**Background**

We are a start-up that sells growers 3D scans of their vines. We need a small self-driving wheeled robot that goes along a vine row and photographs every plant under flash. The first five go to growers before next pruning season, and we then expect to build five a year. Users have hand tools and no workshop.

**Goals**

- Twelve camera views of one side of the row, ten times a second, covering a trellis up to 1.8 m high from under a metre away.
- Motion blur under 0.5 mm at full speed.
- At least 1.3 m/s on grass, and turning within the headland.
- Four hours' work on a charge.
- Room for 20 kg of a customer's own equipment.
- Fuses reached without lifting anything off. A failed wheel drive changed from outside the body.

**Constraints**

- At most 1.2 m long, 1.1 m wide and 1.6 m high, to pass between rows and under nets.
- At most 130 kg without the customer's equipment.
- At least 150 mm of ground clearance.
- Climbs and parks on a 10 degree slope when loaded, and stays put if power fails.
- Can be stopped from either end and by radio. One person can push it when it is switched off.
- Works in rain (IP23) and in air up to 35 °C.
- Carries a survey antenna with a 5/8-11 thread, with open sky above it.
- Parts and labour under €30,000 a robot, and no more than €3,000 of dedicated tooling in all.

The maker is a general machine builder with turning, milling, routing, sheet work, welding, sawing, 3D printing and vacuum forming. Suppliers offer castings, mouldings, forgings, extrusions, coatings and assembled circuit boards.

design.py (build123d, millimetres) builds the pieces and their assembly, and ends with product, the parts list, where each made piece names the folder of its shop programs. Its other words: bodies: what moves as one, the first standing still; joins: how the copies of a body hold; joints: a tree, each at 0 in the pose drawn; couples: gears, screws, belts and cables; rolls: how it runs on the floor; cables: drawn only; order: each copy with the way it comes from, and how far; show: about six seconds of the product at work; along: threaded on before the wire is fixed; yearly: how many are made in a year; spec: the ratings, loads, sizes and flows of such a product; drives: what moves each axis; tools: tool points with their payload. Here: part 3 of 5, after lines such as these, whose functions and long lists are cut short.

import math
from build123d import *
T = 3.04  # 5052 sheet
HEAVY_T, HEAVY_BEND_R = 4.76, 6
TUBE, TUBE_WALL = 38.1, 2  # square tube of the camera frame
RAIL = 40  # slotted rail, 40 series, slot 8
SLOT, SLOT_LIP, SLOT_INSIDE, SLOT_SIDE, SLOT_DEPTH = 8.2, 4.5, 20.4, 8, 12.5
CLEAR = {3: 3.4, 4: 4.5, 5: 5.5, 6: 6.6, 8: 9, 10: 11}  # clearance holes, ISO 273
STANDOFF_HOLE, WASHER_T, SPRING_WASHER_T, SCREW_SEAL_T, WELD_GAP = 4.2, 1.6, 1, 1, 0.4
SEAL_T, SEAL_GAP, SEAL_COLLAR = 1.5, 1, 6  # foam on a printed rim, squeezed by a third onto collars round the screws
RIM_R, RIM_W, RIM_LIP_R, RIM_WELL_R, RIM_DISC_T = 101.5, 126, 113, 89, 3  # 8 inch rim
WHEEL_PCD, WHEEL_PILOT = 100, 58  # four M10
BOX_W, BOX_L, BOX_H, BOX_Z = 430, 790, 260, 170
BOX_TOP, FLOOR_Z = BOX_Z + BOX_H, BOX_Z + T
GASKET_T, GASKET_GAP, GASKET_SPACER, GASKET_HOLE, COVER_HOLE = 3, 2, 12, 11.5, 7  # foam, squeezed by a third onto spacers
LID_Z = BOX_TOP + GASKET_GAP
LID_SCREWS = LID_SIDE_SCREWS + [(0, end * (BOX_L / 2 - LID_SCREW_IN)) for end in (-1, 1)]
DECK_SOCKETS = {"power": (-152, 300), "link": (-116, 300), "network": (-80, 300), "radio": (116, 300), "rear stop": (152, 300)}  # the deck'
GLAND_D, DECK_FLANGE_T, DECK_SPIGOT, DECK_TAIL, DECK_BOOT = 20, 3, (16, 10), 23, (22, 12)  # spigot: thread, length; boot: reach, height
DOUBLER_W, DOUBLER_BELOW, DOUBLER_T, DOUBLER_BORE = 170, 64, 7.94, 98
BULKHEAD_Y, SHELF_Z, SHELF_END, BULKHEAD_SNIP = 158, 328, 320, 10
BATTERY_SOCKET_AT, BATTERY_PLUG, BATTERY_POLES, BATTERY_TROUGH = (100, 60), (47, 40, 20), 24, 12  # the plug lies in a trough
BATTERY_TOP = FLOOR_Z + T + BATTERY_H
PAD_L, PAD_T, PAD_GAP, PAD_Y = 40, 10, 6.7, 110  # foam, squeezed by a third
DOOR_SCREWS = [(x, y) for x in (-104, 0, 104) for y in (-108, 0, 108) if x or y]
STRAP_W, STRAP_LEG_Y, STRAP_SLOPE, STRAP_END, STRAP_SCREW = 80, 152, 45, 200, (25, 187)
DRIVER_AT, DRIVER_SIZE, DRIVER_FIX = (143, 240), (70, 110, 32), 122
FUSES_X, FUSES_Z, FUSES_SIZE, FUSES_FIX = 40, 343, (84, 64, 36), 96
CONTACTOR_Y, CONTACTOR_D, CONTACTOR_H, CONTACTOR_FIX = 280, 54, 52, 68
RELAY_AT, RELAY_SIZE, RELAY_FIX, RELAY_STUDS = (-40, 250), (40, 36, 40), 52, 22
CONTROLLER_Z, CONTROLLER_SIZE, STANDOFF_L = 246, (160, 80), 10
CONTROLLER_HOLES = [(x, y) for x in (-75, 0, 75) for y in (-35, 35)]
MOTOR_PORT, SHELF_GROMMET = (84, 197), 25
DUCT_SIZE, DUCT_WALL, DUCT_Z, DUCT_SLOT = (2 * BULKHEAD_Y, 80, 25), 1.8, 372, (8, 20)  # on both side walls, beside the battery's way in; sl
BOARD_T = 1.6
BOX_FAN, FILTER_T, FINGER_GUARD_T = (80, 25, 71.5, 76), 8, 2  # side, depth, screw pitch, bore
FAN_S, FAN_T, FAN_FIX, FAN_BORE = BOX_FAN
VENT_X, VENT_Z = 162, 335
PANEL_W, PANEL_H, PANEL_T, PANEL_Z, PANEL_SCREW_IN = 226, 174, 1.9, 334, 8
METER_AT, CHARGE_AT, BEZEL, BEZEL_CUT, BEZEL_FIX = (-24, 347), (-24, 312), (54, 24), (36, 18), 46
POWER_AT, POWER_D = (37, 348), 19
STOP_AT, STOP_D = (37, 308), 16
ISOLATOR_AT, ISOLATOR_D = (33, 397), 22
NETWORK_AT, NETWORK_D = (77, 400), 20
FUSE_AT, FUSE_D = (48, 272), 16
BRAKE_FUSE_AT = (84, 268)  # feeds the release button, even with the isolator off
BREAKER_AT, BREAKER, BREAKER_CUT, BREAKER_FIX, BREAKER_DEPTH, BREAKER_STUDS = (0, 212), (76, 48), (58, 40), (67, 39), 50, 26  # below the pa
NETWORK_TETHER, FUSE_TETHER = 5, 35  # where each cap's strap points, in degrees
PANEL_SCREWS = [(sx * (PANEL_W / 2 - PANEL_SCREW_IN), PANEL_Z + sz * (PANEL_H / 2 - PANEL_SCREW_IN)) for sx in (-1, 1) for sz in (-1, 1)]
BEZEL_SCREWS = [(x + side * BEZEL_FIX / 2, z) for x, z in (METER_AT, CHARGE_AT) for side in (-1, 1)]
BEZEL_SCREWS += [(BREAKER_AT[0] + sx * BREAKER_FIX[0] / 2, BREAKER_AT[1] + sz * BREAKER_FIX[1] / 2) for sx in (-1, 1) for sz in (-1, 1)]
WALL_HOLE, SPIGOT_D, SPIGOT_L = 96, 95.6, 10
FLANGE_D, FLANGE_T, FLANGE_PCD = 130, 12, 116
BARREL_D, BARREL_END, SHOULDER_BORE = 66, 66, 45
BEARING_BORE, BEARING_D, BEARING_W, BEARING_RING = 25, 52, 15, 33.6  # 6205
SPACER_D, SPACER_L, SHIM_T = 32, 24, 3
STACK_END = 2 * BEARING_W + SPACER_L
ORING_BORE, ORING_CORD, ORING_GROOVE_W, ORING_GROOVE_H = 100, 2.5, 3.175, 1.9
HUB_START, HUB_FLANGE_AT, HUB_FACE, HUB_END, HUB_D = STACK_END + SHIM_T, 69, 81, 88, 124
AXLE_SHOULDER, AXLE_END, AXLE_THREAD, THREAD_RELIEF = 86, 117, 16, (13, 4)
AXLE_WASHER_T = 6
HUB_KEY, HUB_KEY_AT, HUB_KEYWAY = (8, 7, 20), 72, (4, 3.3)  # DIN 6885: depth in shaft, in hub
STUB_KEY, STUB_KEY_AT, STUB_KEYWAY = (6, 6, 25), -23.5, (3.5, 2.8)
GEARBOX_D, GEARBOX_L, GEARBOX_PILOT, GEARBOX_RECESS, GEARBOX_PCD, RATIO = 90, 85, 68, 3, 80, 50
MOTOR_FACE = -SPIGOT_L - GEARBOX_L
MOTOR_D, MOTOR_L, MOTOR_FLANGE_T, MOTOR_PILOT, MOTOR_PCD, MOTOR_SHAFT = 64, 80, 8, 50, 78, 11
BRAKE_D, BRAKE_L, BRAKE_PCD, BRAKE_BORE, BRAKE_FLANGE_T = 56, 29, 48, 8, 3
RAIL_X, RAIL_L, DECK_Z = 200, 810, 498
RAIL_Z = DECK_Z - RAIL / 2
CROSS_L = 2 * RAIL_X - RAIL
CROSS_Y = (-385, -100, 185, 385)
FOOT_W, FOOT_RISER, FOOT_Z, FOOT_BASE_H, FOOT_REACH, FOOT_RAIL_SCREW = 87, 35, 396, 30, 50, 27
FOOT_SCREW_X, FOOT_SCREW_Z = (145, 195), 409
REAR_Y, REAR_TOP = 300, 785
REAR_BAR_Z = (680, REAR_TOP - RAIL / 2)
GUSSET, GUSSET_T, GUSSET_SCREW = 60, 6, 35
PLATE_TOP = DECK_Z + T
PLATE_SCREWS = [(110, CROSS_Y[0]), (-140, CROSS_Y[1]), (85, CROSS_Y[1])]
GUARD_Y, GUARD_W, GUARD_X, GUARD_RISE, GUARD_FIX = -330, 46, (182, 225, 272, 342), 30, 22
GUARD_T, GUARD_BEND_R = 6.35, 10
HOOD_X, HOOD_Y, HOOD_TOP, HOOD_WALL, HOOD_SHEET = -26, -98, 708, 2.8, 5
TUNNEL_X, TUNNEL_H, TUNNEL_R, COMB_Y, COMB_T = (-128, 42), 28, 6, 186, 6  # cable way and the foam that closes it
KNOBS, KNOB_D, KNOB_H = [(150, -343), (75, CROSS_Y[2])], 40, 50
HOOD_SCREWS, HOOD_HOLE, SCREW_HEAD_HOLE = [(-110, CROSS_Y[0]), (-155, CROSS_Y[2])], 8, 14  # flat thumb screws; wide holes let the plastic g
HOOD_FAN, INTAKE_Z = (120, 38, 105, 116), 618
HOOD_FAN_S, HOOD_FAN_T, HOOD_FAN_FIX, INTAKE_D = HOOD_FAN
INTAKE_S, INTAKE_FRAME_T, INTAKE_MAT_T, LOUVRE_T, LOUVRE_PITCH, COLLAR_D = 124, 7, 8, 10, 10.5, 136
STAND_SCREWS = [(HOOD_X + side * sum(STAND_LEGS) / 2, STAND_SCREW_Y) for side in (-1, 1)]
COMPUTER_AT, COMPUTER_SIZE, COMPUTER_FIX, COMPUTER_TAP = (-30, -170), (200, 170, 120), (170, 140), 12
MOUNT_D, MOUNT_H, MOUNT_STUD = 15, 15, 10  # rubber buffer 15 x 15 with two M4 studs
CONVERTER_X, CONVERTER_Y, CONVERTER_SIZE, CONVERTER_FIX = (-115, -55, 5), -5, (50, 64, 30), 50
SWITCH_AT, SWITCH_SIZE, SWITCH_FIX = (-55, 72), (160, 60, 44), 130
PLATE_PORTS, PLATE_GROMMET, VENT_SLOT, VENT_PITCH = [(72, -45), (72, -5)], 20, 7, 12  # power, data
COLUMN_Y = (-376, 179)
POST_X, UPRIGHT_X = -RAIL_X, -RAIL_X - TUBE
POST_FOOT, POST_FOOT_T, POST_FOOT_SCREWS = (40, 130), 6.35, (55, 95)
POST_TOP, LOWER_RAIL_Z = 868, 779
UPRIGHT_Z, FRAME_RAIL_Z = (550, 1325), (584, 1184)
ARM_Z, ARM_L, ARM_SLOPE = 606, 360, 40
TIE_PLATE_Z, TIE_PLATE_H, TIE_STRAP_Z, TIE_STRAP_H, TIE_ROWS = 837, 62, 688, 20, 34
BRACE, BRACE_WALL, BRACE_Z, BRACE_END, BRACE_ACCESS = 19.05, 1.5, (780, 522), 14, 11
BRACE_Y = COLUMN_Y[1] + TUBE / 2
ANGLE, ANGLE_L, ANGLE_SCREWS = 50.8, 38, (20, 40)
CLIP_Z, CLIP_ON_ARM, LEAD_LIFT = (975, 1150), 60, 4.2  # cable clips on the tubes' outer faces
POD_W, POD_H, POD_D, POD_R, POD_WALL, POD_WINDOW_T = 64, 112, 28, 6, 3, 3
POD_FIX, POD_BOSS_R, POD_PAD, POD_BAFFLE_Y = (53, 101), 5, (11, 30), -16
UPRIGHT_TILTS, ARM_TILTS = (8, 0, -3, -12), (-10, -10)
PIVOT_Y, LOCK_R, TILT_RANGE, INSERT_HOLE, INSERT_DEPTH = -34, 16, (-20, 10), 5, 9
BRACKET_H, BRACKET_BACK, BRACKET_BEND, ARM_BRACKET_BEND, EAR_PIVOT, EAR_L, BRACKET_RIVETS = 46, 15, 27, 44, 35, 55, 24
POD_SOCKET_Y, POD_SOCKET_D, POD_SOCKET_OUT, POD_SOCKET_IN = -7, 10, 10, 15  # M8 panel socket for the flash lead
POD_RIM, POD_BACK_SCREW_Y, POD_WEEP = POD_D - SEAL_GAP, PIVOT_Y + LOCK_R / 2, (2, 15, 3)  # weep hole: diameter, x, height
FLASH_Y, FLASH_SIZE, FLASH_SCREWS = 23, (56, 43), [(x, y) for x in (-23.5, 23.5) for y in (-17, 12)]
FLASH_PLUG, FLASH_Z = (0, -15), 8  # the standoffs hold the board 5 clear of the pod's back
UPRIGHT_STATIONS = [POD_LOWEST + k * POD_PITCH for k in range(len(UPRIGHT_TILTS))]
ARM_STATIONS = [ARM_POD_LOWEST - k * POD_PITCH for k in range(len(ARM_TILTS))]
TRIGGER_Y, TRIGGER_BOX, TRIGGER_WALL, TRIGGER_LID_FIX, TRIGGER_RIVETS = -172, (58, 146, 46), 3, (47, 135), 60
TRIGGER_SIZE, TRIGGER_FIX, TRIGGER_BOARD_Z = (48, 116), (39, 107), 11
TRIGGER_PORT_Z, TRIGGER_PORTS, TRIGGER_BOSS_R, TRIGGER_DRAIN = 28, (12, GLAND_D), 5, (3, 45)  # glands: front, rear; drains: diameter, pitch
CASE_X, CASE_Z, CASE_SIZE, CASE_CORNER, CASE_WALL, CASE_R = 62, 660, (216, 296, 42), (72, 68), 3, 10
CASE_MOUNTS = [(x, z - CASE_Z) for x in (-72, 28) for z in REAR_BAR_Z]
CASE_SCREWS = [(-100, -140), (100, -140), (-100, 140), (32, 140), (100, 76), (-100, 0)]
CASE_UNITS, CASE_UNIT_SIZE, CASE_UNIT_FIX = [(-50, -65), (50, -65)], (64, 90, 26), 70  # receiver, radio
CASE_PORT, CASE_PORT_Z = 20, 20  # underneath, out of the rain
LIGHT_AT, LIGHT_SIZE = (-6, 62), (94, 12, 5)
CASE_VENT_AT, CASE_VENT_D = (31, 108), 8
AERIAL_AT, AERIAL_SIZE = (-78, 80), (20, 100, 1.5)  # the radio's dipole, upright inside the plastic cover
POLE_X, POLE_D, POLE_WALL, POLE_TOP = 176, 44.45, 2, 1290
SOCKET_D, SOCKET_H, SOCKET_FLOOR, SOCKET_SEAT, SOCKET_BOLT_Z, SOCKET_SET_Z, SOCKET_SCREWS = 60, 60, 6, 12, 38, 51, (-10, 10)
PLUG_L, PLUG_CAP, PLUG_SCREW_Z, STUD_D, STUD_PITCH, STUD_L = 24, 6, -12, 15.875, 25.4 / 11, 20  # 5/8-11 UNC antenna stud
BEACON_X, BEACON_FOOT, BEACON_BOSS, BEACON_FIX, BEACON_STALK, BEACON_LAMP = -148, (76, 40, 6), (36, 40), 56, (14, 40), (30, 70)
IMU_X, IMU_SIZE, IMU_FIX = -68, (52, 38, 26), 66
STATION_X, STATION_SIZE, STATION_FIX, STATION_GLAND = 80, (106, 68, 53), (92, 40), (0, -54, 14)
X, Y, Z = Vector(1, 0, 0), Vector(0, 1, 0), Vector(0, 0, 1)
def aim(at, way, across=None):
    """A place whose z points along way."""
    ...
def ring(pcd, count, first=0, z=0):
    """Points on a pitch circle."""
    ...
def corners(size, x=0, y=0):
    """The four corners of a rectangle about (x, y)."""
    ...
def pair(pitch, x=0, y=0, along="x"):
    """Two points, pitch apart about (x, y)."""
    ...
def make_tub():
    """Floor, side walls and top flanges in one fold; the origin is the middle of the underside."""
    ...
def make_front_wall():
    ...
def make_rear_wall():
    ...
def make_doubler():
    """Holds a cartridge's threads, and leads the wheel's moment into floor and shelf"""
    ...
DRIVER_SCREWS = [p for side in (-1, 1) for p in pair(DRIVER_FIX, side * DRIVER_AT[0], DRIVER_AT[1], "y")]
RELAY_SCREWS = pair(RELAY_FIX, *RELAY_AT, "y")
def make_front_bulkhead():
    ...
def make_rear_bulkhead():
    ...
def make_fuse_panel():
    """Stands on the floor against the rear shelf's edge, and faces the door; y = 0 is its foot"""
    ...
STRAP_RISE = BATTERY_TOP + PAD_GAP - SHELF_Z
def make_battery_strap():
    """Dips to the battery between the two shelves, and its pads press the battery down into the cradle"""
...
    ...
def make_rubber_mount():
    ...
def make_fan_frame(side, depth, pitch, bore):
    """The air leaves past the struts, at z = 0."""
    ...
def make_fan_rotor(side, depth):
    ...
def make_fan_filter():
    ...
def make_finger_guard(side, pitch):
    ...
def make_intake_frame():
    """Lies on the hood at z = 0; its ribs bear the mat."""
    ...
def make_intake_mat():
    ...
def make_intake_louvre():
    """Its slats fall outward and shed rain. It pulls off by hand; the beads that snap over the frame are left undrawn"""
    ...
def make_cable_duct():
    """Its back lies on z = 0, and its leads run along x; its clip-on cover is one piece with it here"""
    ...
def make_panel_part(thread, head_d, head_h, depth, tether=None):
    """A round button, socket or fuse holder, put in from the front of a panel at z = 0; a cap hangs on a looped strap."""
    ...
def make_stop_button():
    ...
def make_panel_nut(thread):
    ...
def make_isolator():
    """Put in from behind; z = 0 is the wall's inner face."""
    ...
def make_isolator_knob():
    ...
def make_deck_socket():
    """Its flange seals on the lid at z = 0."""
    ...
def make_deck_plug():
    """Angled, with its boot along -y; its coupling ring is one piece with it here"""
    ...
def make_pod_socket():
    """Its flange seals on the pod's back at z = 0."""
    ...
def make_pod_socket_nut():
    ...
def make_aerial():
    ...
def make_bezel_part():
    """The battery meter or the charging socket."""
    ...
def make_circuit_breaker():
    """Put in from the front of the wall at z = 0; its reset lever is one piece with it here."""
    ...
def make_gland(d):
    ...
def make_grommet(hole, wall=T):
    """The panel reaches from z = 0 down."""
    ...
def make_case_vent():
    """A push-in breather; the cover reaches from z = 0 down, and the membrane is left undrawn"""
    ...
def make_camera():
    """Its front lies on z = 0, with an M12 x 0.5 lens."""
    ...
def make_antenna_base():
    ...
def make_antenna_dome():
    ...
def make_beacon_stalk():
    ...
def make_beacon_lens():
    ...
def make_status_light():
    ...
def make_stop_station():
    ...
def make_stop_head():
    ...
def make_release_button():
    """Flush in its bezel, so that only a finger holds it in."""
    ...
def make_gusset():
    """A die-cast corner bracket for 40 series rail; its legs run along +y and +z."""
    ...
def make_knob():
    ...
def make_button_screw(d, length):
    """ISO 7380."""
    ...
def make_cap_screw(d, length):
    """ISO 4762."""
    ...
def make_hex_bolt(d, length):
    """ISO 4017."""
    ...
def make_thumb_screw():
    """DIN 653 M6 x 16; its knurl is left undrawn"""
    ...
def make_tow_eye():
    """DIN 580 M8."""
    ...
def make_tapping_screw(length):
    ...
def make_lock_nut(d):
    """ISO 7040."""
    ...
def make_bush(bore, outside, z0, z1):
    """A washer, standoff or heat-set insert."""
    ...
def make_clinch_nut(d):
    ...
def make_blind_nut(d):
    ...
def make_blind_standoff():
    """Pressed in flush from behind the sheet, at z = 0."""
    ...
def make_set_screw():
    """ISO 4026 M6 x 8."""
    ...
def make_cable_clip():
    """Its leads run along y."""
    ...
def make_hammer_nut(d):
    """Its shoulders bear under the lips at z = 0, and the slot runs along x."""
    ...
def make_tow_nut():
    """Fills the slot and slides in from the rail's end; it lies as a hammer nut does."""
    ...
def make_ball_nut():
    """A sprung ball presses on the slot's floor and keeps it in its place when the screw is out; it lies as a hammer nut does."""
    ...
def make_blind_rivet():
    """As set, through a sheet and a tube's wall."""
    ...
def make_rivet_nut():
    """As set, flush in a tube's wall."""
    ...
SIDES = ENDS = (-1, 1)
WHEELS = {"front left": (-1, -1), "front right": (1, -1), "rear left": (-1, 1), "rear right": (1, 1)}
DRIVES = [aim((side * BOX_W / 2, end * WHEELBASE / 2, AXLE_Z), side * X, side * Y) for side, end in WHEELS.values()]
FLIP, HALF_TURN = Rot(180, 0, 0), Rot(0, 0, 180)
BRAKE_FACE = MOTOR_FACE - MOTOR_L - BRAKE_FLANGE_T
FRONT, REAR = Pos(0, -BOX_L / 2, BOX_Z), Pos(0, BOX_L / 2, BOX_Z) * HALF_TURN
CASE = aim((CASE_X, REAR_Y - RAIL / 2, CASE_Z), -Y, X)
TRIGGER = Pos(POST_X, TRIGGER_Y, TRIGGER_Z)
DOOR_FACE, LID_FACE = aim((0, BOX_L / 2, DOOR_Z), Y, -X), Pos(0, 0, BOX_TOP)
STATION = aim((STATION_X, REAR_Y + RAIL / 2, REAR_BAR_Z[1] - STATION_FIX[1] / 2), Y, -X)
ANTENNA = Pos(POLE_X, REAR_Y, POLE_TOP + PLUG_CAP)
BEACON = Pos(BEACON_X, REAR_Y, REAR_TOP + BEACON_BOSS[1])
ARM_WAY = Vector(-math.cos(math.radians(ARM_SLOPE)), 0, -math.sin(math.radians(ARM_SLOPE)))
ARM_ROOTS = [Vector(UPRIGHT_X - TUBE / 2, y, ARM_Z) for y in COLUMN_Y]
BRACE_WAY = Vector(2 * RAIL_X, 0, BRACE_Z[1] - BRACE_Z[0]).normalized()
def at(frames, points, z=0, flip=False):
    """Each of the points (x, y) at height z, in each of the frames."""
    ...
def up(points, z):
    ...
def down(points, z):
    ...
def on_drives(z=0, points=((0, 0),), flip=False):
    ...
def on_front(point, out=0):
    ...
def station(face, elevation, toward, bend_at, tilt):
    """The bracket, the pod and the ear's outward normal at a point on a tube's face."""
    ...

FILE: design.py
def column(y, root, toward):
    """Six stations, from the arm's tip to the upright's top."""
    face = toward * (TUBE / 2)
    return [*[station(root + ARM_WAY * along + face, 90 - ARM_SLOPE, toward, ARM_BRACKET_BEND, tilt) for along, tilt in zip(ARM_STATIONS, ARM_TILTS)],
            *[station(Vector(UPRIGHT_X, y, z) + face, 0, toward, BRACKET_BEND, tilt) for z, tilt in zip(UPRIGHT_STATIONS, UPRIGHT_TILTS)]]


STATIONS = column(COLUMN_Y[0], ARM_ROOTS[0], Y) + column(COLUMN_Y[1], ARM_ROOTS[1], -Y)
PODS = [s["pod"] for s in STATIONS]
INSERTS = [place for s in STATIONS for place in s["inserts"]]
PURPLE_PODS, BRIGHT_PODS = (3, 8), (5,)
BLACK_BODIES = [k for k in range(len(PODS)) if k not in PURPLE_PODS]
BLACK_BACKS = [k for k in BLACK_BODIES if k not in BRIGHT_PODS]

CROSS_RAILS = [(y, RAIL_Z) for y in CROSS_Y] + [(REAR_Y, REAR_BAR_Z[0])]
POST_PLACES = pair(2 * RAIL_X, 0, REAR_Y)
RAIL_SCREWS = [*[aim((side * (RAIL_X + RAIL / 2 - SLOT_DEPTH), y, z), side * X) for y, z in CROSS_RAILS for side in SIDES],
               *up(POST_PLACES, REAR_TOP - SLOT_DEPTH), *down(POST_PLACES, DECK_Z - RAIL + SLOT_DEPTH)]
COVER_SCREWS = at([LID_FACE], LID_SCREWS) + at([DOOR_FACE], DOOR_SCREWS)
CARTRIDGE_SCREWS = [ring(GEARBOX_PCD, 4, 45), ring(FLANGE_PCD, 6)]
FOOT_SCREWS = [aim((side * x, end * (BOX_L / 2 + HEAVY_T), FOOT_SCREW_Z), end * Y) for end in ENDS for side in SIDES for x in FOOT_SCREW_X]
FUSE_PANEL = aim((0, SHELF_END, FLOOR_Z), Y, -X)
CONTROLLER = aim((0, SHELF_END + STANDOFF_L, CONTROLLER_Z), Y, -X)
FUSE_BLOCKS = [aim((x, SHELF_END + T, FUSES_Z), Y, -Z) for x in (FUSES_X, -FUSES_X)]  # for the drives, for the electronics
FRONT_SHELF_SCREWS, REAR_SHELF_SCREWS = pair(CONTACTOR_FIX, 0, -CONTACTOR_Y) + [(x, -y) for x, y in DRIVER_SCREWS], DRIVER_SCREWS + RELAY_SCREWS
SHELF_SEATS = up(FRONT_SHELF_SCREWS + REAR_SHELF_SCREWS, SHELF_Z) + at(FUSE_BLOCKS, pair(FUSES_FIX))
DECK_PLUGS = up(DECK_SOCKETS.values(), LID_Z + T)
TOW_FACE = Vector(0, CROSS_Y[3] + RAIL / 2, RAIL_Z)
STRAP_SCREWS = [p for end in ENDS for p in pair(2 * STRAP_SCREW[0], 0, end * STRAP_SCREW[1])]
PADS = down(pair(2 * PAD_Y, along="y"), SHELF_Z + STRAP_RISE)
DUCTS = [aim((side * (BOX_W / 2 - T), 0, DUCT_Z), -side * X, Y) for side in SIDES]
INLET = aim((-VENT_X, BOX_L / 2 - T, VENT_Z), -Y, X)
OUTLET = aim((VENT_X, BOX_L / 2 - T, VENT_Z), -Y, X)
FAN_HOLES = corners((FAN_FIX, FAN_FIX))
INTAKE_WALL = Pos(0, 0, PLATE_TOP) * INTAKE.location
INTAKE_FILTER, INTAKE_FAN = INTAKE_WALL * Pos(0, 0, HOOD_WALL), INTAKE_WALL * Pos(0, 0, -PAD_GAP - HEAVY_T - HOOD_FAN_T)
TIE_NUTS = [aim((x, y - TUBE / 2, z), -Y) for x in (POST_X, UPRIGHT_X) for y in COLUMN_Y for z in TIE_Z]
CASE_GROMMETS = [CASE * aim((x, -CASE_SIZE[1] / 2, CASE_PORT_Z), -Y) for x, _ in CASE_UNITS]
FRONT_GLAND, REAR_GLAND = [TRIGGER * aim((0, end * TRIGGER_BOX[1] / 2, TRIGGER_PORT_Z), end * Y) for end in ENDS]
ARM_UP = Y.cross(ARM_WAY)
CLIPS = [place for y, root in zip(COLUMN_Y, ARM_ROOTS)
         for place in (aim(root + ARM_WAY * CLIP_ON_ARM + ARM_UP * (TUBE / 2), ARM_UP, Y), *[aim((UPRIGHT_X - TUBE / 2, y, z), -X, Y) for z in CLIP_Z])]

# Screws into the rails' slots, by what they hold: the point on the rail's face, its normal, the slot's direction, and the thickness held.
SHORT_SLOTS = {
    "plate": [((x, y, DECK_Z), Z, X, T) for x, y in PLATE_SCREWS],
    "imu": [((x, y, REAR_TOP), Z, X, 3) for x, y in pair(IMU_FIX, IMU_X, REAR_Y)]}
WASHER_SLOTS = {  # these hold plastics
    "case": [((CASE_X + x, REAR_Y - RAIL / 2, CASE_Z + z), -Y, X, CASE_WALL + WASHER_T) for x, z in CASE_MOUNTS],
    "beacon": [((x, y, REAR_TOP), Z, X, BEACON_FOOT[2] + WASHER_T) for x, y in pair(BEACON_FIX, BEACON_X, REAR_Y)]}
LONG_SLOTS = {
    **WASHER_SLOTS,
    "guard": [((x, y, DECK_Z), Z, Y, GUARD_T) for x, y in pair(GUARD_FIX, RAIL_X, GUARD_Y, "y")],
    "gusset feet": [((side * RAIL_X, REAR_Y + RAIL / 2 + GUSSET_SCREW, DECK_Z), Z, Y, GUSSET_T) for side in SIDES],
    "gusset backs": [((side * RAIL_X, REAR_Y + RAIL / 2, DECK_Z + GUSSET_SCREW), Y, Z, GUSSET_T) for side in SIDES],
    "posts": [((POST_X, y + way * s, DECK_Z), Z, Y, POST_FOOT_T) for y, way in zip(COLUMN_Y, (1, -1)) for s in POST_FOOT_SCREWS],
    "angle": [((RAIL_X, BRACE_Y + BRACE + y, DECK_Z), Z, Y, HEAVY_T) for y in ANGLE_SCREWS],
    "socket": [((POLE_X + x, REAR_Y, REAR_TOP), Z, X, SOCKET_FLOOR) for x in SOCKET_SCREWS]}
FOOT_SLOTS = {"feet": [((side * RAIL_X, end * (BOX_L / 2 - FOOT_RAIL_SCREW), DECK_Z - RAIL), -Z, Y, HEAVY_T) for end in ENDS for side in SIDES]}
HOOD_SLOTS = {"hood": [((x, y, DECK_Z), Z, X, T + HOOD_WALL + WASHER_T) for x, y in HOOD_SCREWS]}
KNOB_SLOT = {"knob": [((*KNOBS[1], DECK_Z), Z, X, T + HOOD_WALL)]}
TOW_SLOT = {"tow": [(TOW_FACE, Y, X, WASHER_T)]}
STATION_SLOTS = {"station": [((x, REAR_Y + RAIL / 2, REAR_BAR_Z[1]), Y, X, 3) for x, _ in pair(STATION_FIX[0], STATION_X)]}
M6_SLOTS = {**SHORT_SLOTS, **LONG_SLOTS, **FOOT_SLOTS}

def slot_screws(slots):
    return [aim(Vector(p) + normal * held, normal) for group in slots.values() for p, normal, _, held in group]


def slot_nuts(slots):
    return [aim(Vector(p) - normal * SLOT_LIP, normal, along) for group in slots.values() for p, normal, along, _ in group]


def copies(piece, places):
    return [place * piece for place in places]


if __name__ == "__main__":
    assembly = Compound(children=[
        Pos(0, 0, BOX_Z) * make_tub(),  # Tub-1
        FRONT * make_front_wall(),  # Front wall-1
        REAR * make_rear_wall(),  # Rear wall-1
        *copies(make_doubler(), on_drives(-T - DOUBLER_T)),  # Doubler
        Pos(0, 0, FLOOR_Z) * HALF_TURN * make_front_bulkhead(),  # Front bulkhead-1
        Pos(0, 0, FLOOR_Z) * make_rear_bulkhead(),  # Rear bulkhead-1
        FUSE_PANEL * make_fuse_panel(),  # Fuse panel-1
        *copies(make_clinch_nut(4), at(SHELF_SEATS, [(0, 0)], -T, flip=True)),  # Shelf nut
        *copies(make_blind_nut(5), at(COVER_SCREWS, [(0, 0)], -T, flip=True)),  # Cover nut
        *copies(make_blind_nut(6), at(FOOT_SCREWS, [(0, 0)], -HEAVY_T - T, flip=True)),  # Foot nut
        *copies(make_clinch_nut(6), down(STRAP_SCREWS, SHELF_Z - T)),  # Strap nut
        *copies(make_bush(3, STANDOFF_HOLE, 0, STANDOFF_L), at([CONTROLLER], CONTROLLER_HOLES, -STANDOFF_L)),  # Standoff
        *copies(make_bearing_housing(), DRIVES),  # Bearing housing
        *copies(make_axle(), DRIVES),  # Axle
        *copies(make_bearing_ring(True), on_drives() + on_drives(BEARING_W + SPACER_L)),  # Bearing inner ring
        *copies(make_bearing_ring(False), on_drives() + on_drives(BEARING_W + SPACER_L)),  # Bearing outer ring
        *copies(make_bearing_spacer(), on_drives(BEARING_W)),  # Bearing spacer
        *copies(make_circlip(), on_drives(STACK_END)),  # Circlip
        *copies(make_hub_shim(), on_drives(STACK_END)),  # Hub shim
        *copies(make_shaft_seal(), on_drives(BARREL_END, flip=True)),  # Shaft seal
        *copies(make_o_ring(), on_drives(ORING_GROOVE_H / 2)),  # O-ring
        *copies(make_key(*STUB_KEY), [d * aim((AXLE_KEYWAYS[0][2], 0, STUB_KEY_AT), X, Z) for d in DRIVES]),  # Gearbox key
        *copies(make_key(*HUB_KEY), [d * aim((AXLE_KEYWAYS[1][2], 0, HUB_KEY_AT), X, Z) for d in DRIVES]),  # Hub key
        *copies(make_hub(), DRIVES),  # Hub
        *copies(make_bush(17, 45, 0, AXLE_WASHER_T), on_drives(HUB_END)),  # Axle washer
        *copies(make_lock_nut(16), on_drives(HUB_END + AXLE_WASHER_T)),  # Axle nut
        *copies(make_gearbox_case(), on_drives(-SPIGOT_L)),  # Gearbox case
        *copies(make_gearbox_output(), on_drives(-SPIGOT_L)),  # Gearbox output
        *copies(make_gearbox_input(), on_drives(-SPIGOT_L)),  # Gearbox input
        *copies(make_bush(6.7, 11, 0, SCREW_SEAL_T), [p for holes in CARTRIDGE_SCREWS for p in on_drives(FLANGE_T, holes)]),  # Screw seal
        *copies(make_cap_screw(6, 35), on_drives(FLANGE_T + SCREW_SEAL_T, CARTRIDGE_SCREWS[0])),  # Gearbox screw
        *copies(make_motor_stator(), on_drives(MOTOR_FACE)),  # Motor stator
        *copies(make_motor_rotor(), on_drives(MOTOR_FACE)),  # Motor rotor
        *copies(make_cap_screw(5, 16), on_drives(MOTOR_FACE - MOTOR_FLANGE_T, ring(MOTOR_PCD, 4, 45), flip=True)),  # Motor screw
        *copies(make_brake_flange(), on_drives(BRAKE_FACE + BRAKE_FLANGE_T, flip=True)),  # Brake flange
        *copies(make_brake_body(), on_drives(BRAKE_FACE, flip=True)),  # Brake body
        *copies(make_brake_disc(), on_drives(BRAKE_FACE, flip=True)),  # Brake disc
        *copies(make_cap_screw(3, 40), on_drives(BRAKE_FACE - BRAKE_L, ring(BRAKE_PCD, 3, 30), flip=True)),  # Brake screw
        *copies(make_cap_screw(6, 25), on_drives(FLANGE_T + SCREW_SEAL_T, CARTRIDGE_SCREWS[1])),  # Housing screw
        *copies(make_rim(), on_drives(WHEEL_MIDDLE)),  # Rim
        *copies(make_tyre(), on_drives(WHEEL_MIDDLE)),  # Tyre
        *copies(make_hex_bolt(10, 16), on_drives(HUB_FACE + RIM_DISC_T, ring(WHEEL_PCD, 4, 45))),  # Wheel bolt
        Pos(0, 0, FLOOR_Z) * make_battery_cradle(),  # Battery cradle-1
        Pos(0, 0, FLOOR_Z + T) * make_battery(),  # Battery-1
        Pos(BATTERY_SOCKET_AT[0], BATTERY_SOCKET_AT[1] - BATTERY_PLUG[1], BATTERY_TOP - BATTERY_TROUGH) * make_battery_plug(),  # Battery plug-1
        *copies(make_battery_pad(), PADS),  # Battery pad
        Pos(0, 0, SHELF_Z) * make_battery_strap(),  # Battery strap-1
        *copies(make_button_screw(6, 12), up(STRAP_SCREWS, SHELF_Z + T)),  # Strap screw
        *copies(make_motor_driver(), up([(side * DRIVER_AT[0], end * DRIVER_AT[1]) for side, end in WHEELS.values()], SHELF_Z)),  # Motor driver
        *copies(make_fuse_block(), FUSE_BLOCKS),  # Fuse block
        Pos(0, -CONTACTOR_Y, SHELF_Z) * make_contactor(),  # Contactor-1
        Pos(*RELAY_AT, SHELF_Z) * make_power_relay(),  # Power relay-1
        *copies(make_button_screw(4, 10), at(SHELF_SEATS, [(0, 0)], 3)),  # Shelf screw
        CONTROLLER * make_controller_board(),  # Controller board-1
        *copies(make_button_screw(3, 8), at([CONTROLLER], CONTROLLER_HOLES, BOARD_T)),  # Controller screw
        *copies(make_grommet(SHELF_GROMMET), up(corners([2 * v for v in MOTOR_PORT]), SHELF_Z)),  # Shelf grommet
        *copies(make_cable_duct(), DUCTS),  # Cable duct
        INLET * make_fan_frame(*BOX_FAN),  # Fan frame-1
        INLET * make_fan_rotor(FAN_S, FAN_T),  # Fan rotor-1
        *copies(make_fan_filter(), [place * Pos(0, 0, -T) * Rot(0, 180, 0) for place in (INLET, OUTLET)]),  # Fan filter
        INLET * Pos(0, 0, FAN_T) * make_finger_guard(FAN_S, FAN_FIX),  # Finger guard-1
        *copies(make_cap_screw(4, 45), at([INLET], FAN_HOLES, -T - FILTER_T, flip=True) + at([INTAKE_FAN], INTAKE_SCREWS, -FINGER_GUARD_T, flip=True)),  # Fan screw
        *copies(make_cap_screw(4, 20), at([OUTLET], FAN_HOLES, -T - FILTER_T, flip=True)),  # Outlet screw
        *copies(make_lock_nut(4), at([INLET], FAN_HOLES, FAN_T + FINGER_GUARD_T) + at([OUTLET], FAN_HOLES)),  # Fan nut
        on_front((0, PANEL_Z)) * make_panel_plate(),  # Panel plate-1
        *copies(make_button_screw(3, 6), [on_front(p, PANEL_T) for p in PANEL_SCREWS] + [on_front(p, 3) for p in BEZEL_SCREWS]),  # Panel screw
        on_front(METER_AT) * make_bezel_part(),  # Battery meter-1
        on_front(CHARGE_AT) * make_bezel_part(),  # Charging socket-1
        on_front(POWER_AT) * make_panel_part(POWER_D, 27, 6, 32),  # Power button-1
        on_front(POWER_AT, -T) * FLIP * make_panel_nut(POWER_D),  # Power button nut-1
        on_front(STOP_AT) * make_stop_button(),  # Front stop button-1
        on_front(STOP_AT, -T) * FLIP * make_panel_nut(STOP_D),  # Stop button nut-1
        on_front(NETWORK_AT, PANEL_T) * make_panel_part(NETWORK_D, 29, 10, 28, NETWORK_TETHER),  # Network socket-1
        on_front(NETWORK_AT, -T) * FLIP * make_panel_nut(NETWORK_D),  # Network socket nut-1
        on_front(FUSE_AT, PANEL_T) * make_panel_part(FUSE_D, 24, 12, 32, FUSE_TETHER),  # Fuse holder-1
        on_front(FUSE_AT, -T) * FLIP * make_panel_nut(FUSE_D),  # Fuse holder nut-1
        on_front(BRAKE_FUSE_AT, PANEL_T) * make_panel_part(FUSE_D, 24, 12, 32, FUSE_TETHER),  # Brake fuse holder-1
        on_front(BRAKE_FUSE_AT, -T) * FLIP * make_panel_nut(FUSE_D),  # Brake fuse nut-1
        on_front(BREAKER_AT) * make_circuit_breaker(),  # Circuit breaker-1
        on_front(ISOLATOR_AT, -T) * make_isolator(),  # Isolator-1
        on_front(ISOLATOR_AT, PANEL_T) * make_isolator_knob(),  # Isolator knob-1
        DOOR_FACE * make_door_gasket(),  # Door gasket-1
        DOOR_FACE * Pos(0, 0, GASKET_GAP) * make_rear_door(),  # Rear door-1
        LID_FACE * make_lid_gasket(),  # Lid gasket-1
        Pos(0, 0, LID_Z) * make_lid(),  # Lid-1
        *copies(make_bush(5.3, GASKET_SPACER, 0, GASKET_GAP), COVER_SCREWS),  # Gasket spacer
        *copies(make_button_screw(5, 14), at(COVER_SCREWS, [(0, 0)], GASKET_GAP + T)),  # Box screw
        *copies(make_deck_socket(), DECK_PLUGS),  # Deck socket
        *copies(make_deck_plug(), DECK_PLUGS),  # Deck plug
        FRONT_GLAND * make_gland(TRIGGER_PORTS[0]),  # Small gland-1
        FRONT_GLAND * Pos(0, 0, -TRIGGER_WALL) * FLIP * make_panel_nut(TRIGGER_PORTS[0]),  # Small gland nut-1
        REAR_GLAND * make_gland(GLAND_D),  # Cable gland-1
        *copies(make_panel_nut(GLAND_D), down(DECK_SOCKETS.values(), LID_Z) + at([REAR_GLAND], [(0, 0)], -TRIGGER_WALL, flip=True)),  # Gland nut
        aim((-RAIL_X, -RAIL_L / 2, RAIL_Z), Y, X) * make_left_side_rail(),  # Left side rail-1
        aim((RAIL_X, -RAIL_L / 2, RAIL_Z), Y, X) * make_right_side_rail(),  # Right side rail-1
        *copies(make_cross_rail(), [aim((-CROSS_L / 2, y, z), X, Y) for y, z in CROSS_RAILS]),  # Cross rail
        *copies(make_rear_post(), [aim((side * RAIL_X, REAR_Y, DECK_Z), Z, side * X) for side in SIDES]),  # Rear post
        aim((-TOP_RAIL_L / 2, REAR_Y, REAR_BAR_Z[1]), X, Y) * make_top_rail(),  # Top rail-1
        *copies(make_button_screw(8, 50), RAIL_SCREWS),  # Rail screw
        *copies(make_gusset(), up(pair(2 * RAIL_X, 0, REAR_Y + RAIL / 2), DECK_Z)),  # Gusset
        *copies(make_right_deck_foot(), at([FRONT, REAR], [(BOX_W / 2, 0)], FOOT_Z - BOX_Z)),  # Right deck foot
        *copies(make_left_deck_foot(), at([FRONT, REAR], [(-BOX_W / 2, 0)], FOOT_Z - BOX_Z)),  # Left deck foot
        *copies(make_button_screw(6, 16), FOOT_SCREWS),  # Foot screw
        *copies(make_hammer_nut(6), slot_nuts(M6_SLOTS)),  # Hammer nut
        *copies(make_ball_nut(), slot_nuts({**HOOD_SLOTS, **KNOB_SLOT})),  # Hood nut
        *copies(make_hex_bolt(6, 16), slot_screws(FOOT_SLOTS)),  # Foot bolt
        *copies(make_tow_nut(), slot_nuts(TOW_SLOT)),  # Tow nut
        aim(TOW_FACE, Y) * make_bush(8.4, 16, 0, WASHER_T),  # Tow washer-1
        aim(TOW_FACE + Y * WASHER_T, Y, X) * make_tow_eye(),  # Tow eye-1
        *copies(make_button_screw(6, 12), slot_screws(SHORT_SLOTS)),  # Short slot screw
        *copies(make_button_screw(6, 16), slot_screws(LONG_SLOTS)),  # Long slot screw
        *copies(make_bush(6.4, 18, -WASHER_T, 0), slot_screws({**WASHER_SLOTS, **HOOD_SLOTS})),  # Large washer
        Pos(RAIL_X, GUARD_Y, DECK_Z) * make_wheel_guard(),  # Wheel guard-1
        Pos(0, 0, DECK_Z) * make_equipment_plate(),  # Equipment plate-1
        *copies(make_clinch_nut(6), down(KNOBS[:1], DECK_Z)),  # Knob nut
        *copies(make_clinch_nut(6), down(STAND_SCREWS, DECK_Z)),  # Stand nut
        Pos(0, 0, PLATE_TOP) * make_fan_stand(),  # Fan stand-1
        *copies(make_button_screw(6, 12), up(STAND_SCREWS, PLATE_TOP + HEAVY_T)),  # Stand screw
        INTAKE_WALL * Pos(0, 0, -PAD_GAP) * make_fan_collar(),  # Fan collar-1
        INTAKE_FAN * make_fan_frame(*HOOD_FAN),  # Hood fan frame-1
        INTAKE_FAN * make_fan_rotor(HOOD_FAN_S, HOOD_FAN_T),  # Hood fan rotor-1
        INTAKE_FAN * FLIP * make_finger_guard(HOOD_FAN_S, HOOD_FAN_FIX),  # Hood finger guard-1
        *copies(make_grommet(PLATE_GROMMET), up(PLATE_PORTS, PLATE_TOP)),  # Plate grommet
        *copies(make_rubber_mount(), up(COMPUTER_MOUNTS, PLATE_TOP)),  # Computer mount
        Pos(*COMPUTER_AT, PLATE_TOP + MOUNT_H) * make_computer(),  # Computer-1
        Pos(CONVERTER_X[0], CONVERTER_Y, PLATE_TOP) * tapped_unit(CONVERTER_SIZE, pair(CONVERTER_FIX, along="y")),  # Switch converter-1
        Pos(CONVERTER_X[1], CONVERTER_Y, PLATE_TOP) * tapped_unit(CONVERTER_SIZE, pair(CONVERTER_FIX, along="y")),  # Computer converter-1
        Pos(CONVERTER_X[2], CONVERTER_Y, PLATE_TOP) * tapped_unit(CONVERTER_SIZE, pair(CONVERTER_FIX, along="y")),  # Flash converter-1
        Pos(*SWITCH_AT, PLATE_TOP) * make_network_switch(),  # Network switch-1
        *copies(make_lock_nut(4), down(COMPUTER_MOUNTS, DECK_Z)),  # Mount nut
        *copies(make_button_screw(4, 10), down(UNIT_SCREWS, DECK_Z)),  # Unit screw
        aim((0, COMB_Y, PLATE_TOP), -Y, X) * make_cable_comb(),  # Cable comb-1
        Pos(0, 0, PLATE_TOP) * make_hood(),  # Hood-1
        INTAKE_FILTER * make_intake_frame(),  # Intake frame-1
        INTAKE_FILTER * make_intake_mat(),  # Intake mat-1
        INTAKE_FILTER * make_intake_louvre(),  # Intake louvre-1
        *copies(make_button_screw(4, 8), at([INTAKE_WALL], INTAKE_SCREWS, flip=True)),  # Intake screw
        *copies(make_knob(), up(KNOBS, PLATE_TOP + HOOD_WALL)),  # Hood knob
        *copies(make_thumb_screw(), slot_screws(HOOD_SLOTS)),  # Thumb screw
        *copies(make_post_foot(), [Pos(POST_X, COLUMN_Y[0], DECK_Z), Pos(POST_X, COLUMN_Y[1], DECK_Z) * HALF_TURN]),  # Post foot
        Pos(POST_X, COLUMN_Y[0], POST_Z) * make_front_post(),  # Front frame post-1
        Pos(POST_X, COLUMN_Y[1], POST_Z) * make_rear_frame_post(),  # Rear frame post-1
        aim((POST_X, COLUMN_Y[1] - TUBE / 2, LOWER_RAIL_Z), -Y, X) * make_lower_rail(),  # Lower rail-1
        Pos(UPRIGHT_X, COLUMN_Y[0], UPRIGHT_Z[0]) * make_front_upright(),  # Front upright-1
        Pos(UPRIGHT_X, COLUMN_Y[1], UPRIGHT_Z[0]) * make_rear_upright(),  # Rear upright-1
        *copies(make_frame_rail(), [aim((UPRIGHT_X, COLUMN_Y[1] - TUBE / 2, z), -Y, X) for z in FRAME_RAIL_Z]),  # Frame rail
        aim(ARM_ROOTS[0], ARM_WAY, ARM_UP) * make_front_arm(),  # Front arm-1
        aim(ARM_ROOTS[1], ARM_WAY, ARM_UP) * make_rear_arm(),  # Rear arm-1
        *copies(make_tie_plate(), [aim((POST_X - TUBE / 2, y - TUBE / 2, TIE_PLATE_Z), -Y, X) for y in COLUMN_Y]),  # Tie plate
        *copies(make_tie_strap(), [aim((POST_X - TUBE / 2, y - TUBE / 2, TIE_STRAP_Z), -Y, X) for y in COLUMN_Y]),  # Tie strap
        *copies(make_button_screw(6, 16), at(TIE_NUTS, [(0, 0)], T)),  # Tie screw
        aim(Vector(POST_X, BRACE_Y + BRACE / 2, BRACE_Z[0]) - BRACE_WAY * BRACE_END, BRACE_WAY, Y.cross(BRACE_WAY)) * make_brace(),  # Brace-1
        *copies(make_rivet_nut(), [*TIE_NUTS, aim((POST_X, BRACE_Y, BRACE_Z[0]), Y)]),  # Rivet nut
        Pos(RAIL_X, BRACE_Y + BRACE, DECK_Z) * make_brace_angle(),  # Brace angle-1
        *copies(make_button_screw(6, 16), [aim((POST_X, BRACE_Y + BRACE_WALL, BRACE_Z[0]), Y), aim((RAIL_X, BRACE_Y + BRACE - BRACE_WALL, BRACE_Z[1]), -Y)]),  # Brace screw
        aim((RAIL_X, BRACE_Y + BRACE + HEAVY_T, BRACE_Z[1]), Y) * make_lock_nut(6),  # Brace nut-1
        *copies(make_pod_bracket(), [s["bracket"] for s in STATIONS if not s["on arm"]]),  # Pod bracket
        *copies(make_arm_bracket(), [s["bracket"] for s in STATIONS if s["on arm"]]),  # Arm bracket
        *copies(make_blind_rivet(), [p for s in STATIONS for p in s["rivets"]] + at([TRIGGER], pair(TRIGGER_RIVETS, along="y"), HEAVY_T)),  # Blind rivet
        *copies(make_cable_clip(), CLIPS),  # Cable clip
        *copies(make_pod_back(), [PODS[k] for k in BLACK_BACKS]),  # Pod back
        *copies(make_pod_back(), [PODS[k] for k in PURPLE_PODS]),  # Purple pod back
        *copies(make_pod_back(), [PODS[k] for k in BRIGHT_PODS]),  # Bright pod back
        *copies(make_pod_body(), at([PODS[k] for k in BLACK_BODIES], [(0, 0)], T)),  # Pod body
        *copies(make_pod_body(), at([PODS[k] for k in PURPLE_PODS], [(0, 0)], T)),  # Purple pod body
        *copies(make_tapping_screw(9.5), at(PODS, POD_BACK_SCREWS, flip=True)),  # Pod back screw
        *copies(make_pod_gasket(), at(PODS, [(0, 0)], T + POD_RIM)),  # Pod gasket
        *copies(make_pod_window(), at(PODS, [(0, 0)], T + POD_D)),  # Pod window
        *copies(make_button_screw(3, 35), at(PODS, corners(POD_FIX), T + POD_D + POD_WINDOW_T)),  # Pod screw
        *copies(make_pod_socket(), at(PODS, [(0, POD_SOCKET_Y)], flip=True)),  # Pod socket
        *copies(make_pod_socket_nut(), at(PODS, [(0, POD_SOCKET_Y)], T)),  # Pod socket nut
        *copies(make_camera(), at(PODS, [(0, PIVOT_Y)])),  # Camera
        *copies(make_button_screw(3, 8), at(PODS, CAMERA_SCREWS, T)),  # Camera screw
        *copies(make_blind_standoff(), at(PODS, FLASH_STANDOFFS)),  # Flash standoff
        *copies(make_flash_board(), at(PODS, [(0, FLASH_Y)], FLASH_Z)),  # Flash board
        *copies(make_button_screw(3, 5), at(PODS, FLASH_STANDOFFS, FLASH_Z + BOARD_T)),  # Flash screw
        *copies(make_bush(4, INSERT_HOLE, -8, 0), INSERTS),  # Tilt insert
        *copies(make_bush(4.3, 9, 0, SPRING_WASHER_T), at(INSERTS, [(0, 0)], HEAVY_T)),  # Tilt washer
        *copies(make_button_screw(4, 12), at(INSERTS, [(0, 0)], HEAVY_T + SPRING_WASHER_T)),  # Tilt screw
        TRIGGER * make_trigger_box(),  # Trigger box-1
        TRIGGER * Pos(0, 0, TRIGGER_BOX[2] - SEAL_GAP) * make_trigger_gasket(),  # Trigger gasket-1
        TRIGGER * Pos(0, 0, TRIGGER_BOARD_Z) * make_trigger_board(),  # Trigger board-1
        *copies(make_tapping_screw(9.5), at([TRIGGER], corners(TRIGGER_FIX), TRIGGER_BOARD_Z + BOARD_T)),  # Trigger board screw
        TRIGGER * Pos(0, 0, TRIGGER_BOX[2]) * make_trigger_lid(),  # Trigger lid-1
        *copies(make_tapping_screw(13), at([TRIGGER], corners(TRIGGER_LID_FIX), TRIGGER_BOX[2] + TRIGGER_WALL)),  # Trigger lid screw
        CASE * make_case(),  # Case-1

        CASE * Pos(*CASE_UNITS[0], CASE_WALL) * tapped_unit(CASE_UNIT_SIZE, pair(CASE_UNIT_FIX, along="y")),  # Satellite receiver-1
        CASE * Pos(*CASE_UNITS[1], CASE_WALL) * tapped_unit(CASE_UNIT_SIZE, pair(CASE_UNIT_FIX, along="y")),  # Radio-1
        *copies(make_button_screw(4, 10), at([CASE], CASE_UNIT_SCREWS, flip=True)),  # Case unit screw
        *copies(make_grommet(CASE_PORT, CASE_WALL), CASE_GROMMETS),  # Case grommet
        CASE * Pos(0, 0, CASE_SIZE[2]) * make_case_cover(),  # Case cover-1
        CASE * Pos(*AERIAL_AT, CASE_SIZE[2] - AERIAL_SIZE[2]) * make_aerial(),  # Radio aerial-1
        CASE * Pos(*CASE_VENT_AT, CASE_SIZE[2] + CASE_WALL) * make_case_vent(),  # Case vent-1
        *copies(make_tapping_screw(13), at([CASE], CASE_SCREWS, CASE_SIZE[2] + CASE_WALL)),  # Cover screw
        CASE * Pos(*LIGHT_AT, CASE_SIZE[2] + CASE_WALL) * make_status_light(),  # Status light-1
        Pos(POLE_X, REAR_Y, REAR_TOP) * make_pole_socket(),  # Pole socket-1
        Pos(POLE_X, REAR_Y, REAR_TOP + SOCKET_SEAT) * make_pole(),  # Pole-1
        aim((POLE_X, REAR_Y - SOCKET_D / 2, REAR_TOP + SOCKET_BOLT_Z), -Y) * make_cap_screw(6, 70),  # Pole bolt-1
        aim((POLE_X, REAR_Y + SOCKET_D / 2, REAR_TOP + SOCKET_BOLT_Z), Y) * make_lock_nut(6),  # Pole nut-1
        aim((POLE_X - POLE_D / 2 - 8, REAR_Y, REAR_TOP + SOCKET_SET_Z), -X) * make_set_screw(),  # Pole set screw-1
        Pos(POLE_X, REAR_Y, POLE_TOP) * make_pole_plug(),  # Pole plug-1
        aim((POLE_X, REAR_Y + POLE_D / 2, POLE_TOP + PLUG_SCREW_Z), Y) * make_button_screw(5, 12),  # Plug screw-1
        ANTENNA * make_antenna_base(),  # Antenna base-1
        ANTENNA * make_antenna_dome(),  # Antenna dome-1
        Pos(BEACON_X, REAR_Y, REAR_TOP) * make_beacon_foot(),  # Beacon foot-1
        BEACON * make_beacon_stalk(),  # Beacon stalk-1
        BEACON * make_beacon_lens(),  # Beacon lens-1
        BEACON * Pos(0, 0, -8) * FLIP * make_cap_screw(5, 20),  # Beacon screw-1
        Pos(IMU_X, REAR_Y, REAR_TOP) * eared(IMU_SIZE, IMU_FIX, "x", 3, CLEAR[6]),  # Inertial unit-1
        STATION * make_stop_station(),  # Stop station-1
        STATION * make_stop_head(),  # Stop station head-1
        STATION * make_release_button(),  # Release button-1
        *copies(make_hammer_nut(4), slot_nuts(STATION_SLOTS)),  # Station nut
        *copies(make_cap_screw(4, 12), slot_screws(STATION_SLOTS)),  # Station screw
    ])


# ================================================================ the product
def made(name, material, finish, **more):
    return {name: {"folder": name.lower().replace(" ", "_"), "material": material, "finish": finish, **more}}


def bought(name, what, finish=None, material=None, grams=None, threads=None, **more):
    entry = {"bought": what, "finish": finish, "material": material, "grams": grams, "threads": threads, **more}
    return {name: {key: value for key, value in entry.items() if value is not None}}


COARSE = {3: 0.5, 4: 0.7, 5: 0.8, 6: 1, 8: 1.25, 10: 1.5, 16: 2}


def threads(d, places, way, length, male=False, pitch=None):
    return [{"male": male, "d": d, "pitch": pitch or COARSE[d], "from": Vector(p), "to": Vector(p) + way * length} for p in places]


def panel_part(name, nut, what, finish, d, grams):
    """A part in a round panel hole, with its ring nut."""
    pitch = 1.5 if d == NETWORK_D else 1
    return {**bought(name, what, finish, "PA6", grams, threads(d, [(0, 0)], -Z, 14, True, pitch)), **bought(nut, f"panel nut M{d} x {pitch}", "nickel", "brass C360", 4, threads(d, [(0, 0)], Z, 4, False, pitch))}


SHEET, BAR, SECTION, STEEL = "aluminium 5052-H32", "aluminium 6061-T6", "aluminium 6063-T6", "steel C45"
YELLOW, BLACK, PURPLE, BARE, STAINLESS = "#e6c216 paint", "#1c1d20 paint", "#8a4fd0 plastic", "aluminium", "stainless steel"
WHEEL = "ATV wheel: tubeless tyre 19 x 7-8, 170 wide on its steel rim 8 x 5, disc 19 inboard of the middle, 4 x M10 on PCD 100"
GEARBOX = "planetary gearbox 90 mm, two stages, 50:1, 110 N m, hollow output 20 mm"
MOTOR = "brushless motor 24 V 250 W, 3000 rpm, 0.8 N m (1.6 peak), Hall sensors, rear shaft"
BRAKE = "spring-applied brake 1 N m, 24 V 0.38 A, bore 8, 56 x 32 with its steel friction flange, lead with plug"
BATTERY = "flat LiFePO4 battery 25.6 V 80 Ah with two handles, 150 A protection board, thermistor, 175 A fuse and a two-pole 120 A plug"
FAN = "axial fan 80 x 80 x 25, 24 V, 2.4 W, 64 m3/h"
LARGE_FAN = "axial fan 120 x 120 x 38, 24 V, 7 W, 185 m3/h"
FILTER = "filter unit for a 120 mm fan: frame with M4 inserts, washable G2 mat, louvre that snaps on"
ISOLATOR = "battery isolator switch 48 V 150 A, panel hole 22 mm"
GNSS = "multi-band satellite antenna 148 mm, 5/8-11 mount, TNC"
LAMP = "signal beacon 30 mm on a stalk, blue LED, 24 V 2 W"
STOP = "two-button station, 106 x 68 box, IP66: latching stop switch with red mushroom, 2 NC 3 A; flush momentary push button, 1 NC + 2 NO 3 A"
CONVERTER_THREADS = threads(4, pair(CONVERTER_FIX, along="y"), Z, 9)
CASE_UNIT_THREADS = threads(4, pair(CASE_UNIT_FIX, along="y"), Z, 9)
# Screws that go into tapped holes and plain nuts have a nylon locking patch, which is left undrawn
SCREWS = {
    "ISO4762 M3x40": ["Brake screw"], "ISO4762 M4x12": ["Station screw"], "ISO4762 M4x20": ["Outlet screw"], "ISO4762 M4x45": ["Fan screw"], "ISO4762 M5x16": ["Motor screw"], "ISO4762 M5x20": ["Beacon screw"],
    "ISO4762 M6x25": ["Housing screw"], "ISO4762 M6x35": ["Gearbox screw"], "ISO4762 M6x70": ["Pole bolt"], "ISO4017 M6x16": ["Foot bolt"], "ISO4017 M10x16": ["Wheel bolt"], "ISO4026 M6x8": ["Pole set screw"],
    "ISO7380 M3x5": ["Flash screw"], "ISO7380 M3x6": ["Panel screw"], "ISO7380 M3x8": ["Controller screw", "Camera screw"], "ISO7380 M3x35": ["Pod screw"],
    "ISO7380 M4x8": ["Intake screw"], "ISO7380 M4x10": ["Shelf screw", "Unit screw", "Case unit screw"], "ISO7380 M4x12": ["Tilt screw"], "ISO7380 M5x12": ["Plug screw"], "ISO7380 M5x14": ["Box screw"],
    "ISO7380 M6x12": ["Strap screw", "Stand screw", "Short slot screw"], "ISO7380 M6x16": ["Long slot screw", "Foot screw", "Brace screw", "Tie screw"], "ISO7380 M8x50": ["Rail screw"],
    "TAPPING 2.9x9.5": ["Trigger board screw", "Pod back screw"], "TAPPING 2.9x13": ["Trigger lid screw", "Cover screw"],
    "ISO10511 M4": ["Fan nut", "Mount nut"], "ISO7040 M6": ["Brace nut", "Pole nut"], "ISO7040 M16": ["Axle nut"],
    "CLINCH M4": ["Shelf nut"], "CLINCH M6": ["Strap nut", "Knob nut", "Stand nut"], "STANDOFF M3x10": ["Standoff"]}
PIECES = {
    **made("Tub", SHEET, YELLOW), **made("Front wall", SHEET, YELLOW), **made("Rear wall", SHEET, YELLOW), **made("Doubler", SHEET, YELLOW),
    **made("Front bulkhead", SHEET, YELLOW), **made("Rear bulkhead", SHEET, YELLOW), **made("Fuse panel", SHEET, YELLOW), **made("Battery strap", SHEET, BLACK), **made("Battery pad", "foam", "black rubber"),
    **made("Battery cradle", SHEET, YELLOW), **made("Rear door", SHEET, YELLOW), **made("Door gasket", "foam", "black rubber"),
    **made("Lid gasket", "foam", "black rubber"), **made("Lid", SHEET, BLACK), **made("Panel plate", SHEET, "#a4a6ad paint"),
    **made("Bearing housing", BAR, BLACK), **made("Axle", STEEL, "steel", threads=threads(AXLE_THREAD, [(0, 0, AXLE_END)], -Z, AXLE_END - AXLE_SHOULDER - THREAD_RELIEF[1], True)),
    **made("Bearing spacer", STEEL, "steel"), **made("Hub shim", STEEL, "steel"), **made("Hub", STEEL, "zinc steel"),
    **made("Left side rail", SECTION, BLACK), **made("Right side rail", SECTION, BLACK), **made("Top rail", SECTION, BLACK), **made("Cross rail", SECTION, BLACK), **made("Rear post", SECTION, BLACK),
    **made("Right deck foot", SHEET, BARE), **made("Left deck foot", SHEET, BARE), **made("Equipment plate", SHEET, BLACK), **made("Wheel guard", SHEET, BLACK), **made("Hood", "ASA", PURPLE),
    **made("Fan stand", SHEET, BARE), **made("Fan collar", "foam", "black rubber"), **made("Cable comb", "foam", "black rubber"), **made("Pod gasket", "foam", "black rubber"), **made("Trigger gasket", "foam", "black rubber"),
    **made("Post foot", BAR, BARE), **made("Front frame post", SECTION, BARE), **made("Rear frame post", SECTION, BARE), **made("Lower rail", SECTION, BARE),
    **made("Front upright", SECTION, BARE), **made("Rear upright", SECTION, BARE), **made("Frame rail", SECTION, BARE), **made("Front arm", SECTION, BARE), **made("Rear arm", SECTION, BARE),
    **made("Tie plate", SHEET, BARE), **made("Tie strap", SHEET, BARE), **made("Brace", SECTION, BARE), **made("Brace angle", SECTION, BARE),
    **made("Pod bracket", SHEET, BARE), **made("Arm bracket", SHEET, BARE), **made("Pod window", "acrylic", "clear"),
    **made("Pod back", SHEET, BLACK), **made("Purple pod back", SHEET, "#6d36a8 paint", folder="pod_back"), **made("Bright pod back", SHEET, "#c4c4c8 paint", folder="pod_back"),
    **made("Pod body", "ASA", "black plastic"), **made("Purple pod body", "ASA", "#6d36a8 plastic", folder="pod_body"),
    **made("Flash board", "FR4", "black plastic"), **made("Trigger board", "FR4", "green plastic"), **made("Controller board", "FR4", "green plastic"),
    **made("Trigger box", "ASA", "#6d36a8 plastic"), **made("Trigger lid", "ASA", "#6d36a8 plastic"), **made("Beacon foot", "PA12", "#6d36a8 plastic"),
    **made("Case", "PA12", "#26262e plastic"), **made("Case cover", "ABS", "#26262e plastic"),
    **made("Pole socket", BAR, BARE), **made("Pole", BAR, BLACK), **made("Pole plug", BAR, BLACK),
    **bought("Tyre", WHEEL, "#35312e rubber", "rubber NR", 3800), **bought("Rim", WHEEL, BLACK, "mild steel S235", 1700),
    **bought("Bearing inner ring", "BEARING 6205"), **bought("Bearing outer ring", "BEARING 6205"), **bought("O-ring", "ORING 100x2.5"),
    **bought("Circlip", "bore circlip DIN 472 52 x 2, groove 55 x 2.15", "blackened spring steel", "spring steel", 8.8, flexible=True),
    **bought("Shaft seal", "rotary shaft seal 40 x 52 x 7, type AS, nbr", "black rubber", "rubber", 13),
    **bought("Gearbox key", "parallel key DIN6885 A 6 x 6 x 25, steel C45", "bright steel", STEEL, 6.7), **bought("Hub key", "parallel key DIN6885 A 8 x 7 x 20, steel C45", "bright steel", STEEL, 8),
    **bought("Gearbox case", GEARBOX, "blackened steel", STEEL, 1700, threads(6, ring(GEARBOX_PCD, 4, 45), -Z, 16) + threads(5, ring(MOTOR_PCD, 4, 45, -GEARBOX_L), Z, 12)),
    **bought("Gearbox output", GEARBOX, "steel", STEEL, 700), **bought("Gearbox input", GEARBOX, "steel", STEEL, 110),
    **bought("Motor stator", MOTOR, BLACK, BAR, 950, threads(3, ring(BRAKE_PCD, 3, 30, -MOTOR_L), Z, 9)), **bought("Motor rotor", MOTOR, "steel", STEEL, 380),
    **bought("Brake body", BRAKE, "zinc steel", "mild steel S235", 300), **bought("Brake disc", BRAKE, "black linings", "mild steel S235", 25), **bought("Brake flange", BRAKE, "steel", STEEL, 50),
    **bought("Battery", BATTERY, "dark grey plastic", "ABS V0", 17000), **bought("Battery plug", BATTERY, "red plastic", "PC", 70),
    **bought("Motor driver", "brushless motor driver 24 V, 15 A (30 A peak), Hall inputs, RS-485, isolated 24 V enable input", "#2b2b30 paint", BAR, 280),
    **bought("Fuse block", "blade fuse block 32 V 125 A, six ways, with negative bus and cover", "black plastic", "PBT-GF30 V0", 190),
    **bought("Contactor", "sealed DC contactor 150 A with a mirror contact, coil 24 V 0.3 A", "black plastic", "PBT-GF30 V0", 350),
    **bought("Power relay", "sealed power relay 24 V 70 A with M6 studs; its 0.1 A coil has a diode", "black plastic", "PBT-GF30 V0", 90),
    **bought("Fan frame", FAN, "black plastic", "PBT-GF30", 44), **bought("Fan rotor", FAN, "dark grey plastic", "PBT-GF30", 30),
    **bought("Fan filter", "louvred filter guard for an 80 mm fan", "black plastic", "ABS", 22),
    **bought("Finger guard", "wire finger guard for an 80 mm fan", "chrome", "mild steel", 18),
    **bought("Hood fan frame", LARGE_FAN, "black plastic", "PBT-GF30", 180), **bought("Hood fan rotor", LARGE_FAN, "dark grey plastic", "PBT-GF30", 124),
    **bought("Hood finger guard", "wire finger guard for a 120 mm fan", "chrome", "mild steel", 35),
    **bought("Intake frame", FILTER, "black plastic", "ASA", 40, threads(4, INTAKE_SCREWS, Z, INTAKE_FRAME_T)), **bought("Intake mat", FILTER, "light grey foam", "foam", 4),
    **bought("Intake louvre", FILTER, "black plastic", "ASA", 50),
    **bought("Cable duct", "slotted wiring duct 80 x 25 with cover and self-adhesive back, cut to length", "grey plastic", "PVC", 150),
    **bought("Battery meter", "panel battery meter 24 V, 54 x 24", "black plastic", "ABS", 20), **bought("Charging socket", "panel charging socket, 2 poles, 30 A, with flap", "black plastic", "PA6", 25),
    **panel_part("Power button", "Power button nut", "panel push button 19 mm, 24 V 3 A, IP67", "black plastic", POWER_D, 18),
    **panel_part("Front stop button", "Stop button nut", "latching stop switch for a 16 mm hole, red mushroom, 2 NC 3 A", "#d8401c plastic", STOP_D, 22),
    **panel_part("Network socket", "Network socket nut", "panel Ethernet socket M20 with cap, IP67", "dark grey plastic", NETWORK_D, 20),
    **panel_part("Fuse holder", "Fuse holder nut", "panel fuse holder 16 mm with cap, 25 A charging fuse", "#4b2f9a plastic", FUSE_D, 14),
    **panel_part("Brake fuse holder", "Brake fuse nut", "panel fuse holder 16 mm with cap, 3 A fuse", "#4b2f9a plastic", FUSE_D, 14),
    **bought("Circuit breaker", "panel circuit breaker 120 A, 48 V DC, reset by hand, sealed front, two studs behind", "black plastic", "PBT-GF30 V0", 200),
    **bought("Isolator", ISOLATOR, "black plastic", "PBT-GF30 V0", 130, threads(ISOLATOR_D, [(0, 0)], Z, 13, True, 1.5)),
    # The knob and the ring nut under it, which clamps the isolator to the panel, are one piece here
    **bought("Isolator knob", ISOLATOR, "#4b2f9a plastic", "PA6", 15, threads(ISOLATOR_D, [(0, 0)], Z, 9, False, 1.5)),
    **bought("Deck socket", "keyed bulkhead feed-through M20 x 1.5 with seal, IP67, plugged on both sides; inserts 2 x 20 A, 4 x 5 A, 12 x 3 A or Ethernet", "black plastic", "PA6", 18,
             threads(GLAND_D, [(0, 0)], -Z, 12, True, 1.5) + threads(DECK_SPIGOT[0], [(0, 0, DECK_FLANGE_T)], Z, DECK_SPIGOT[1], True, 1)),
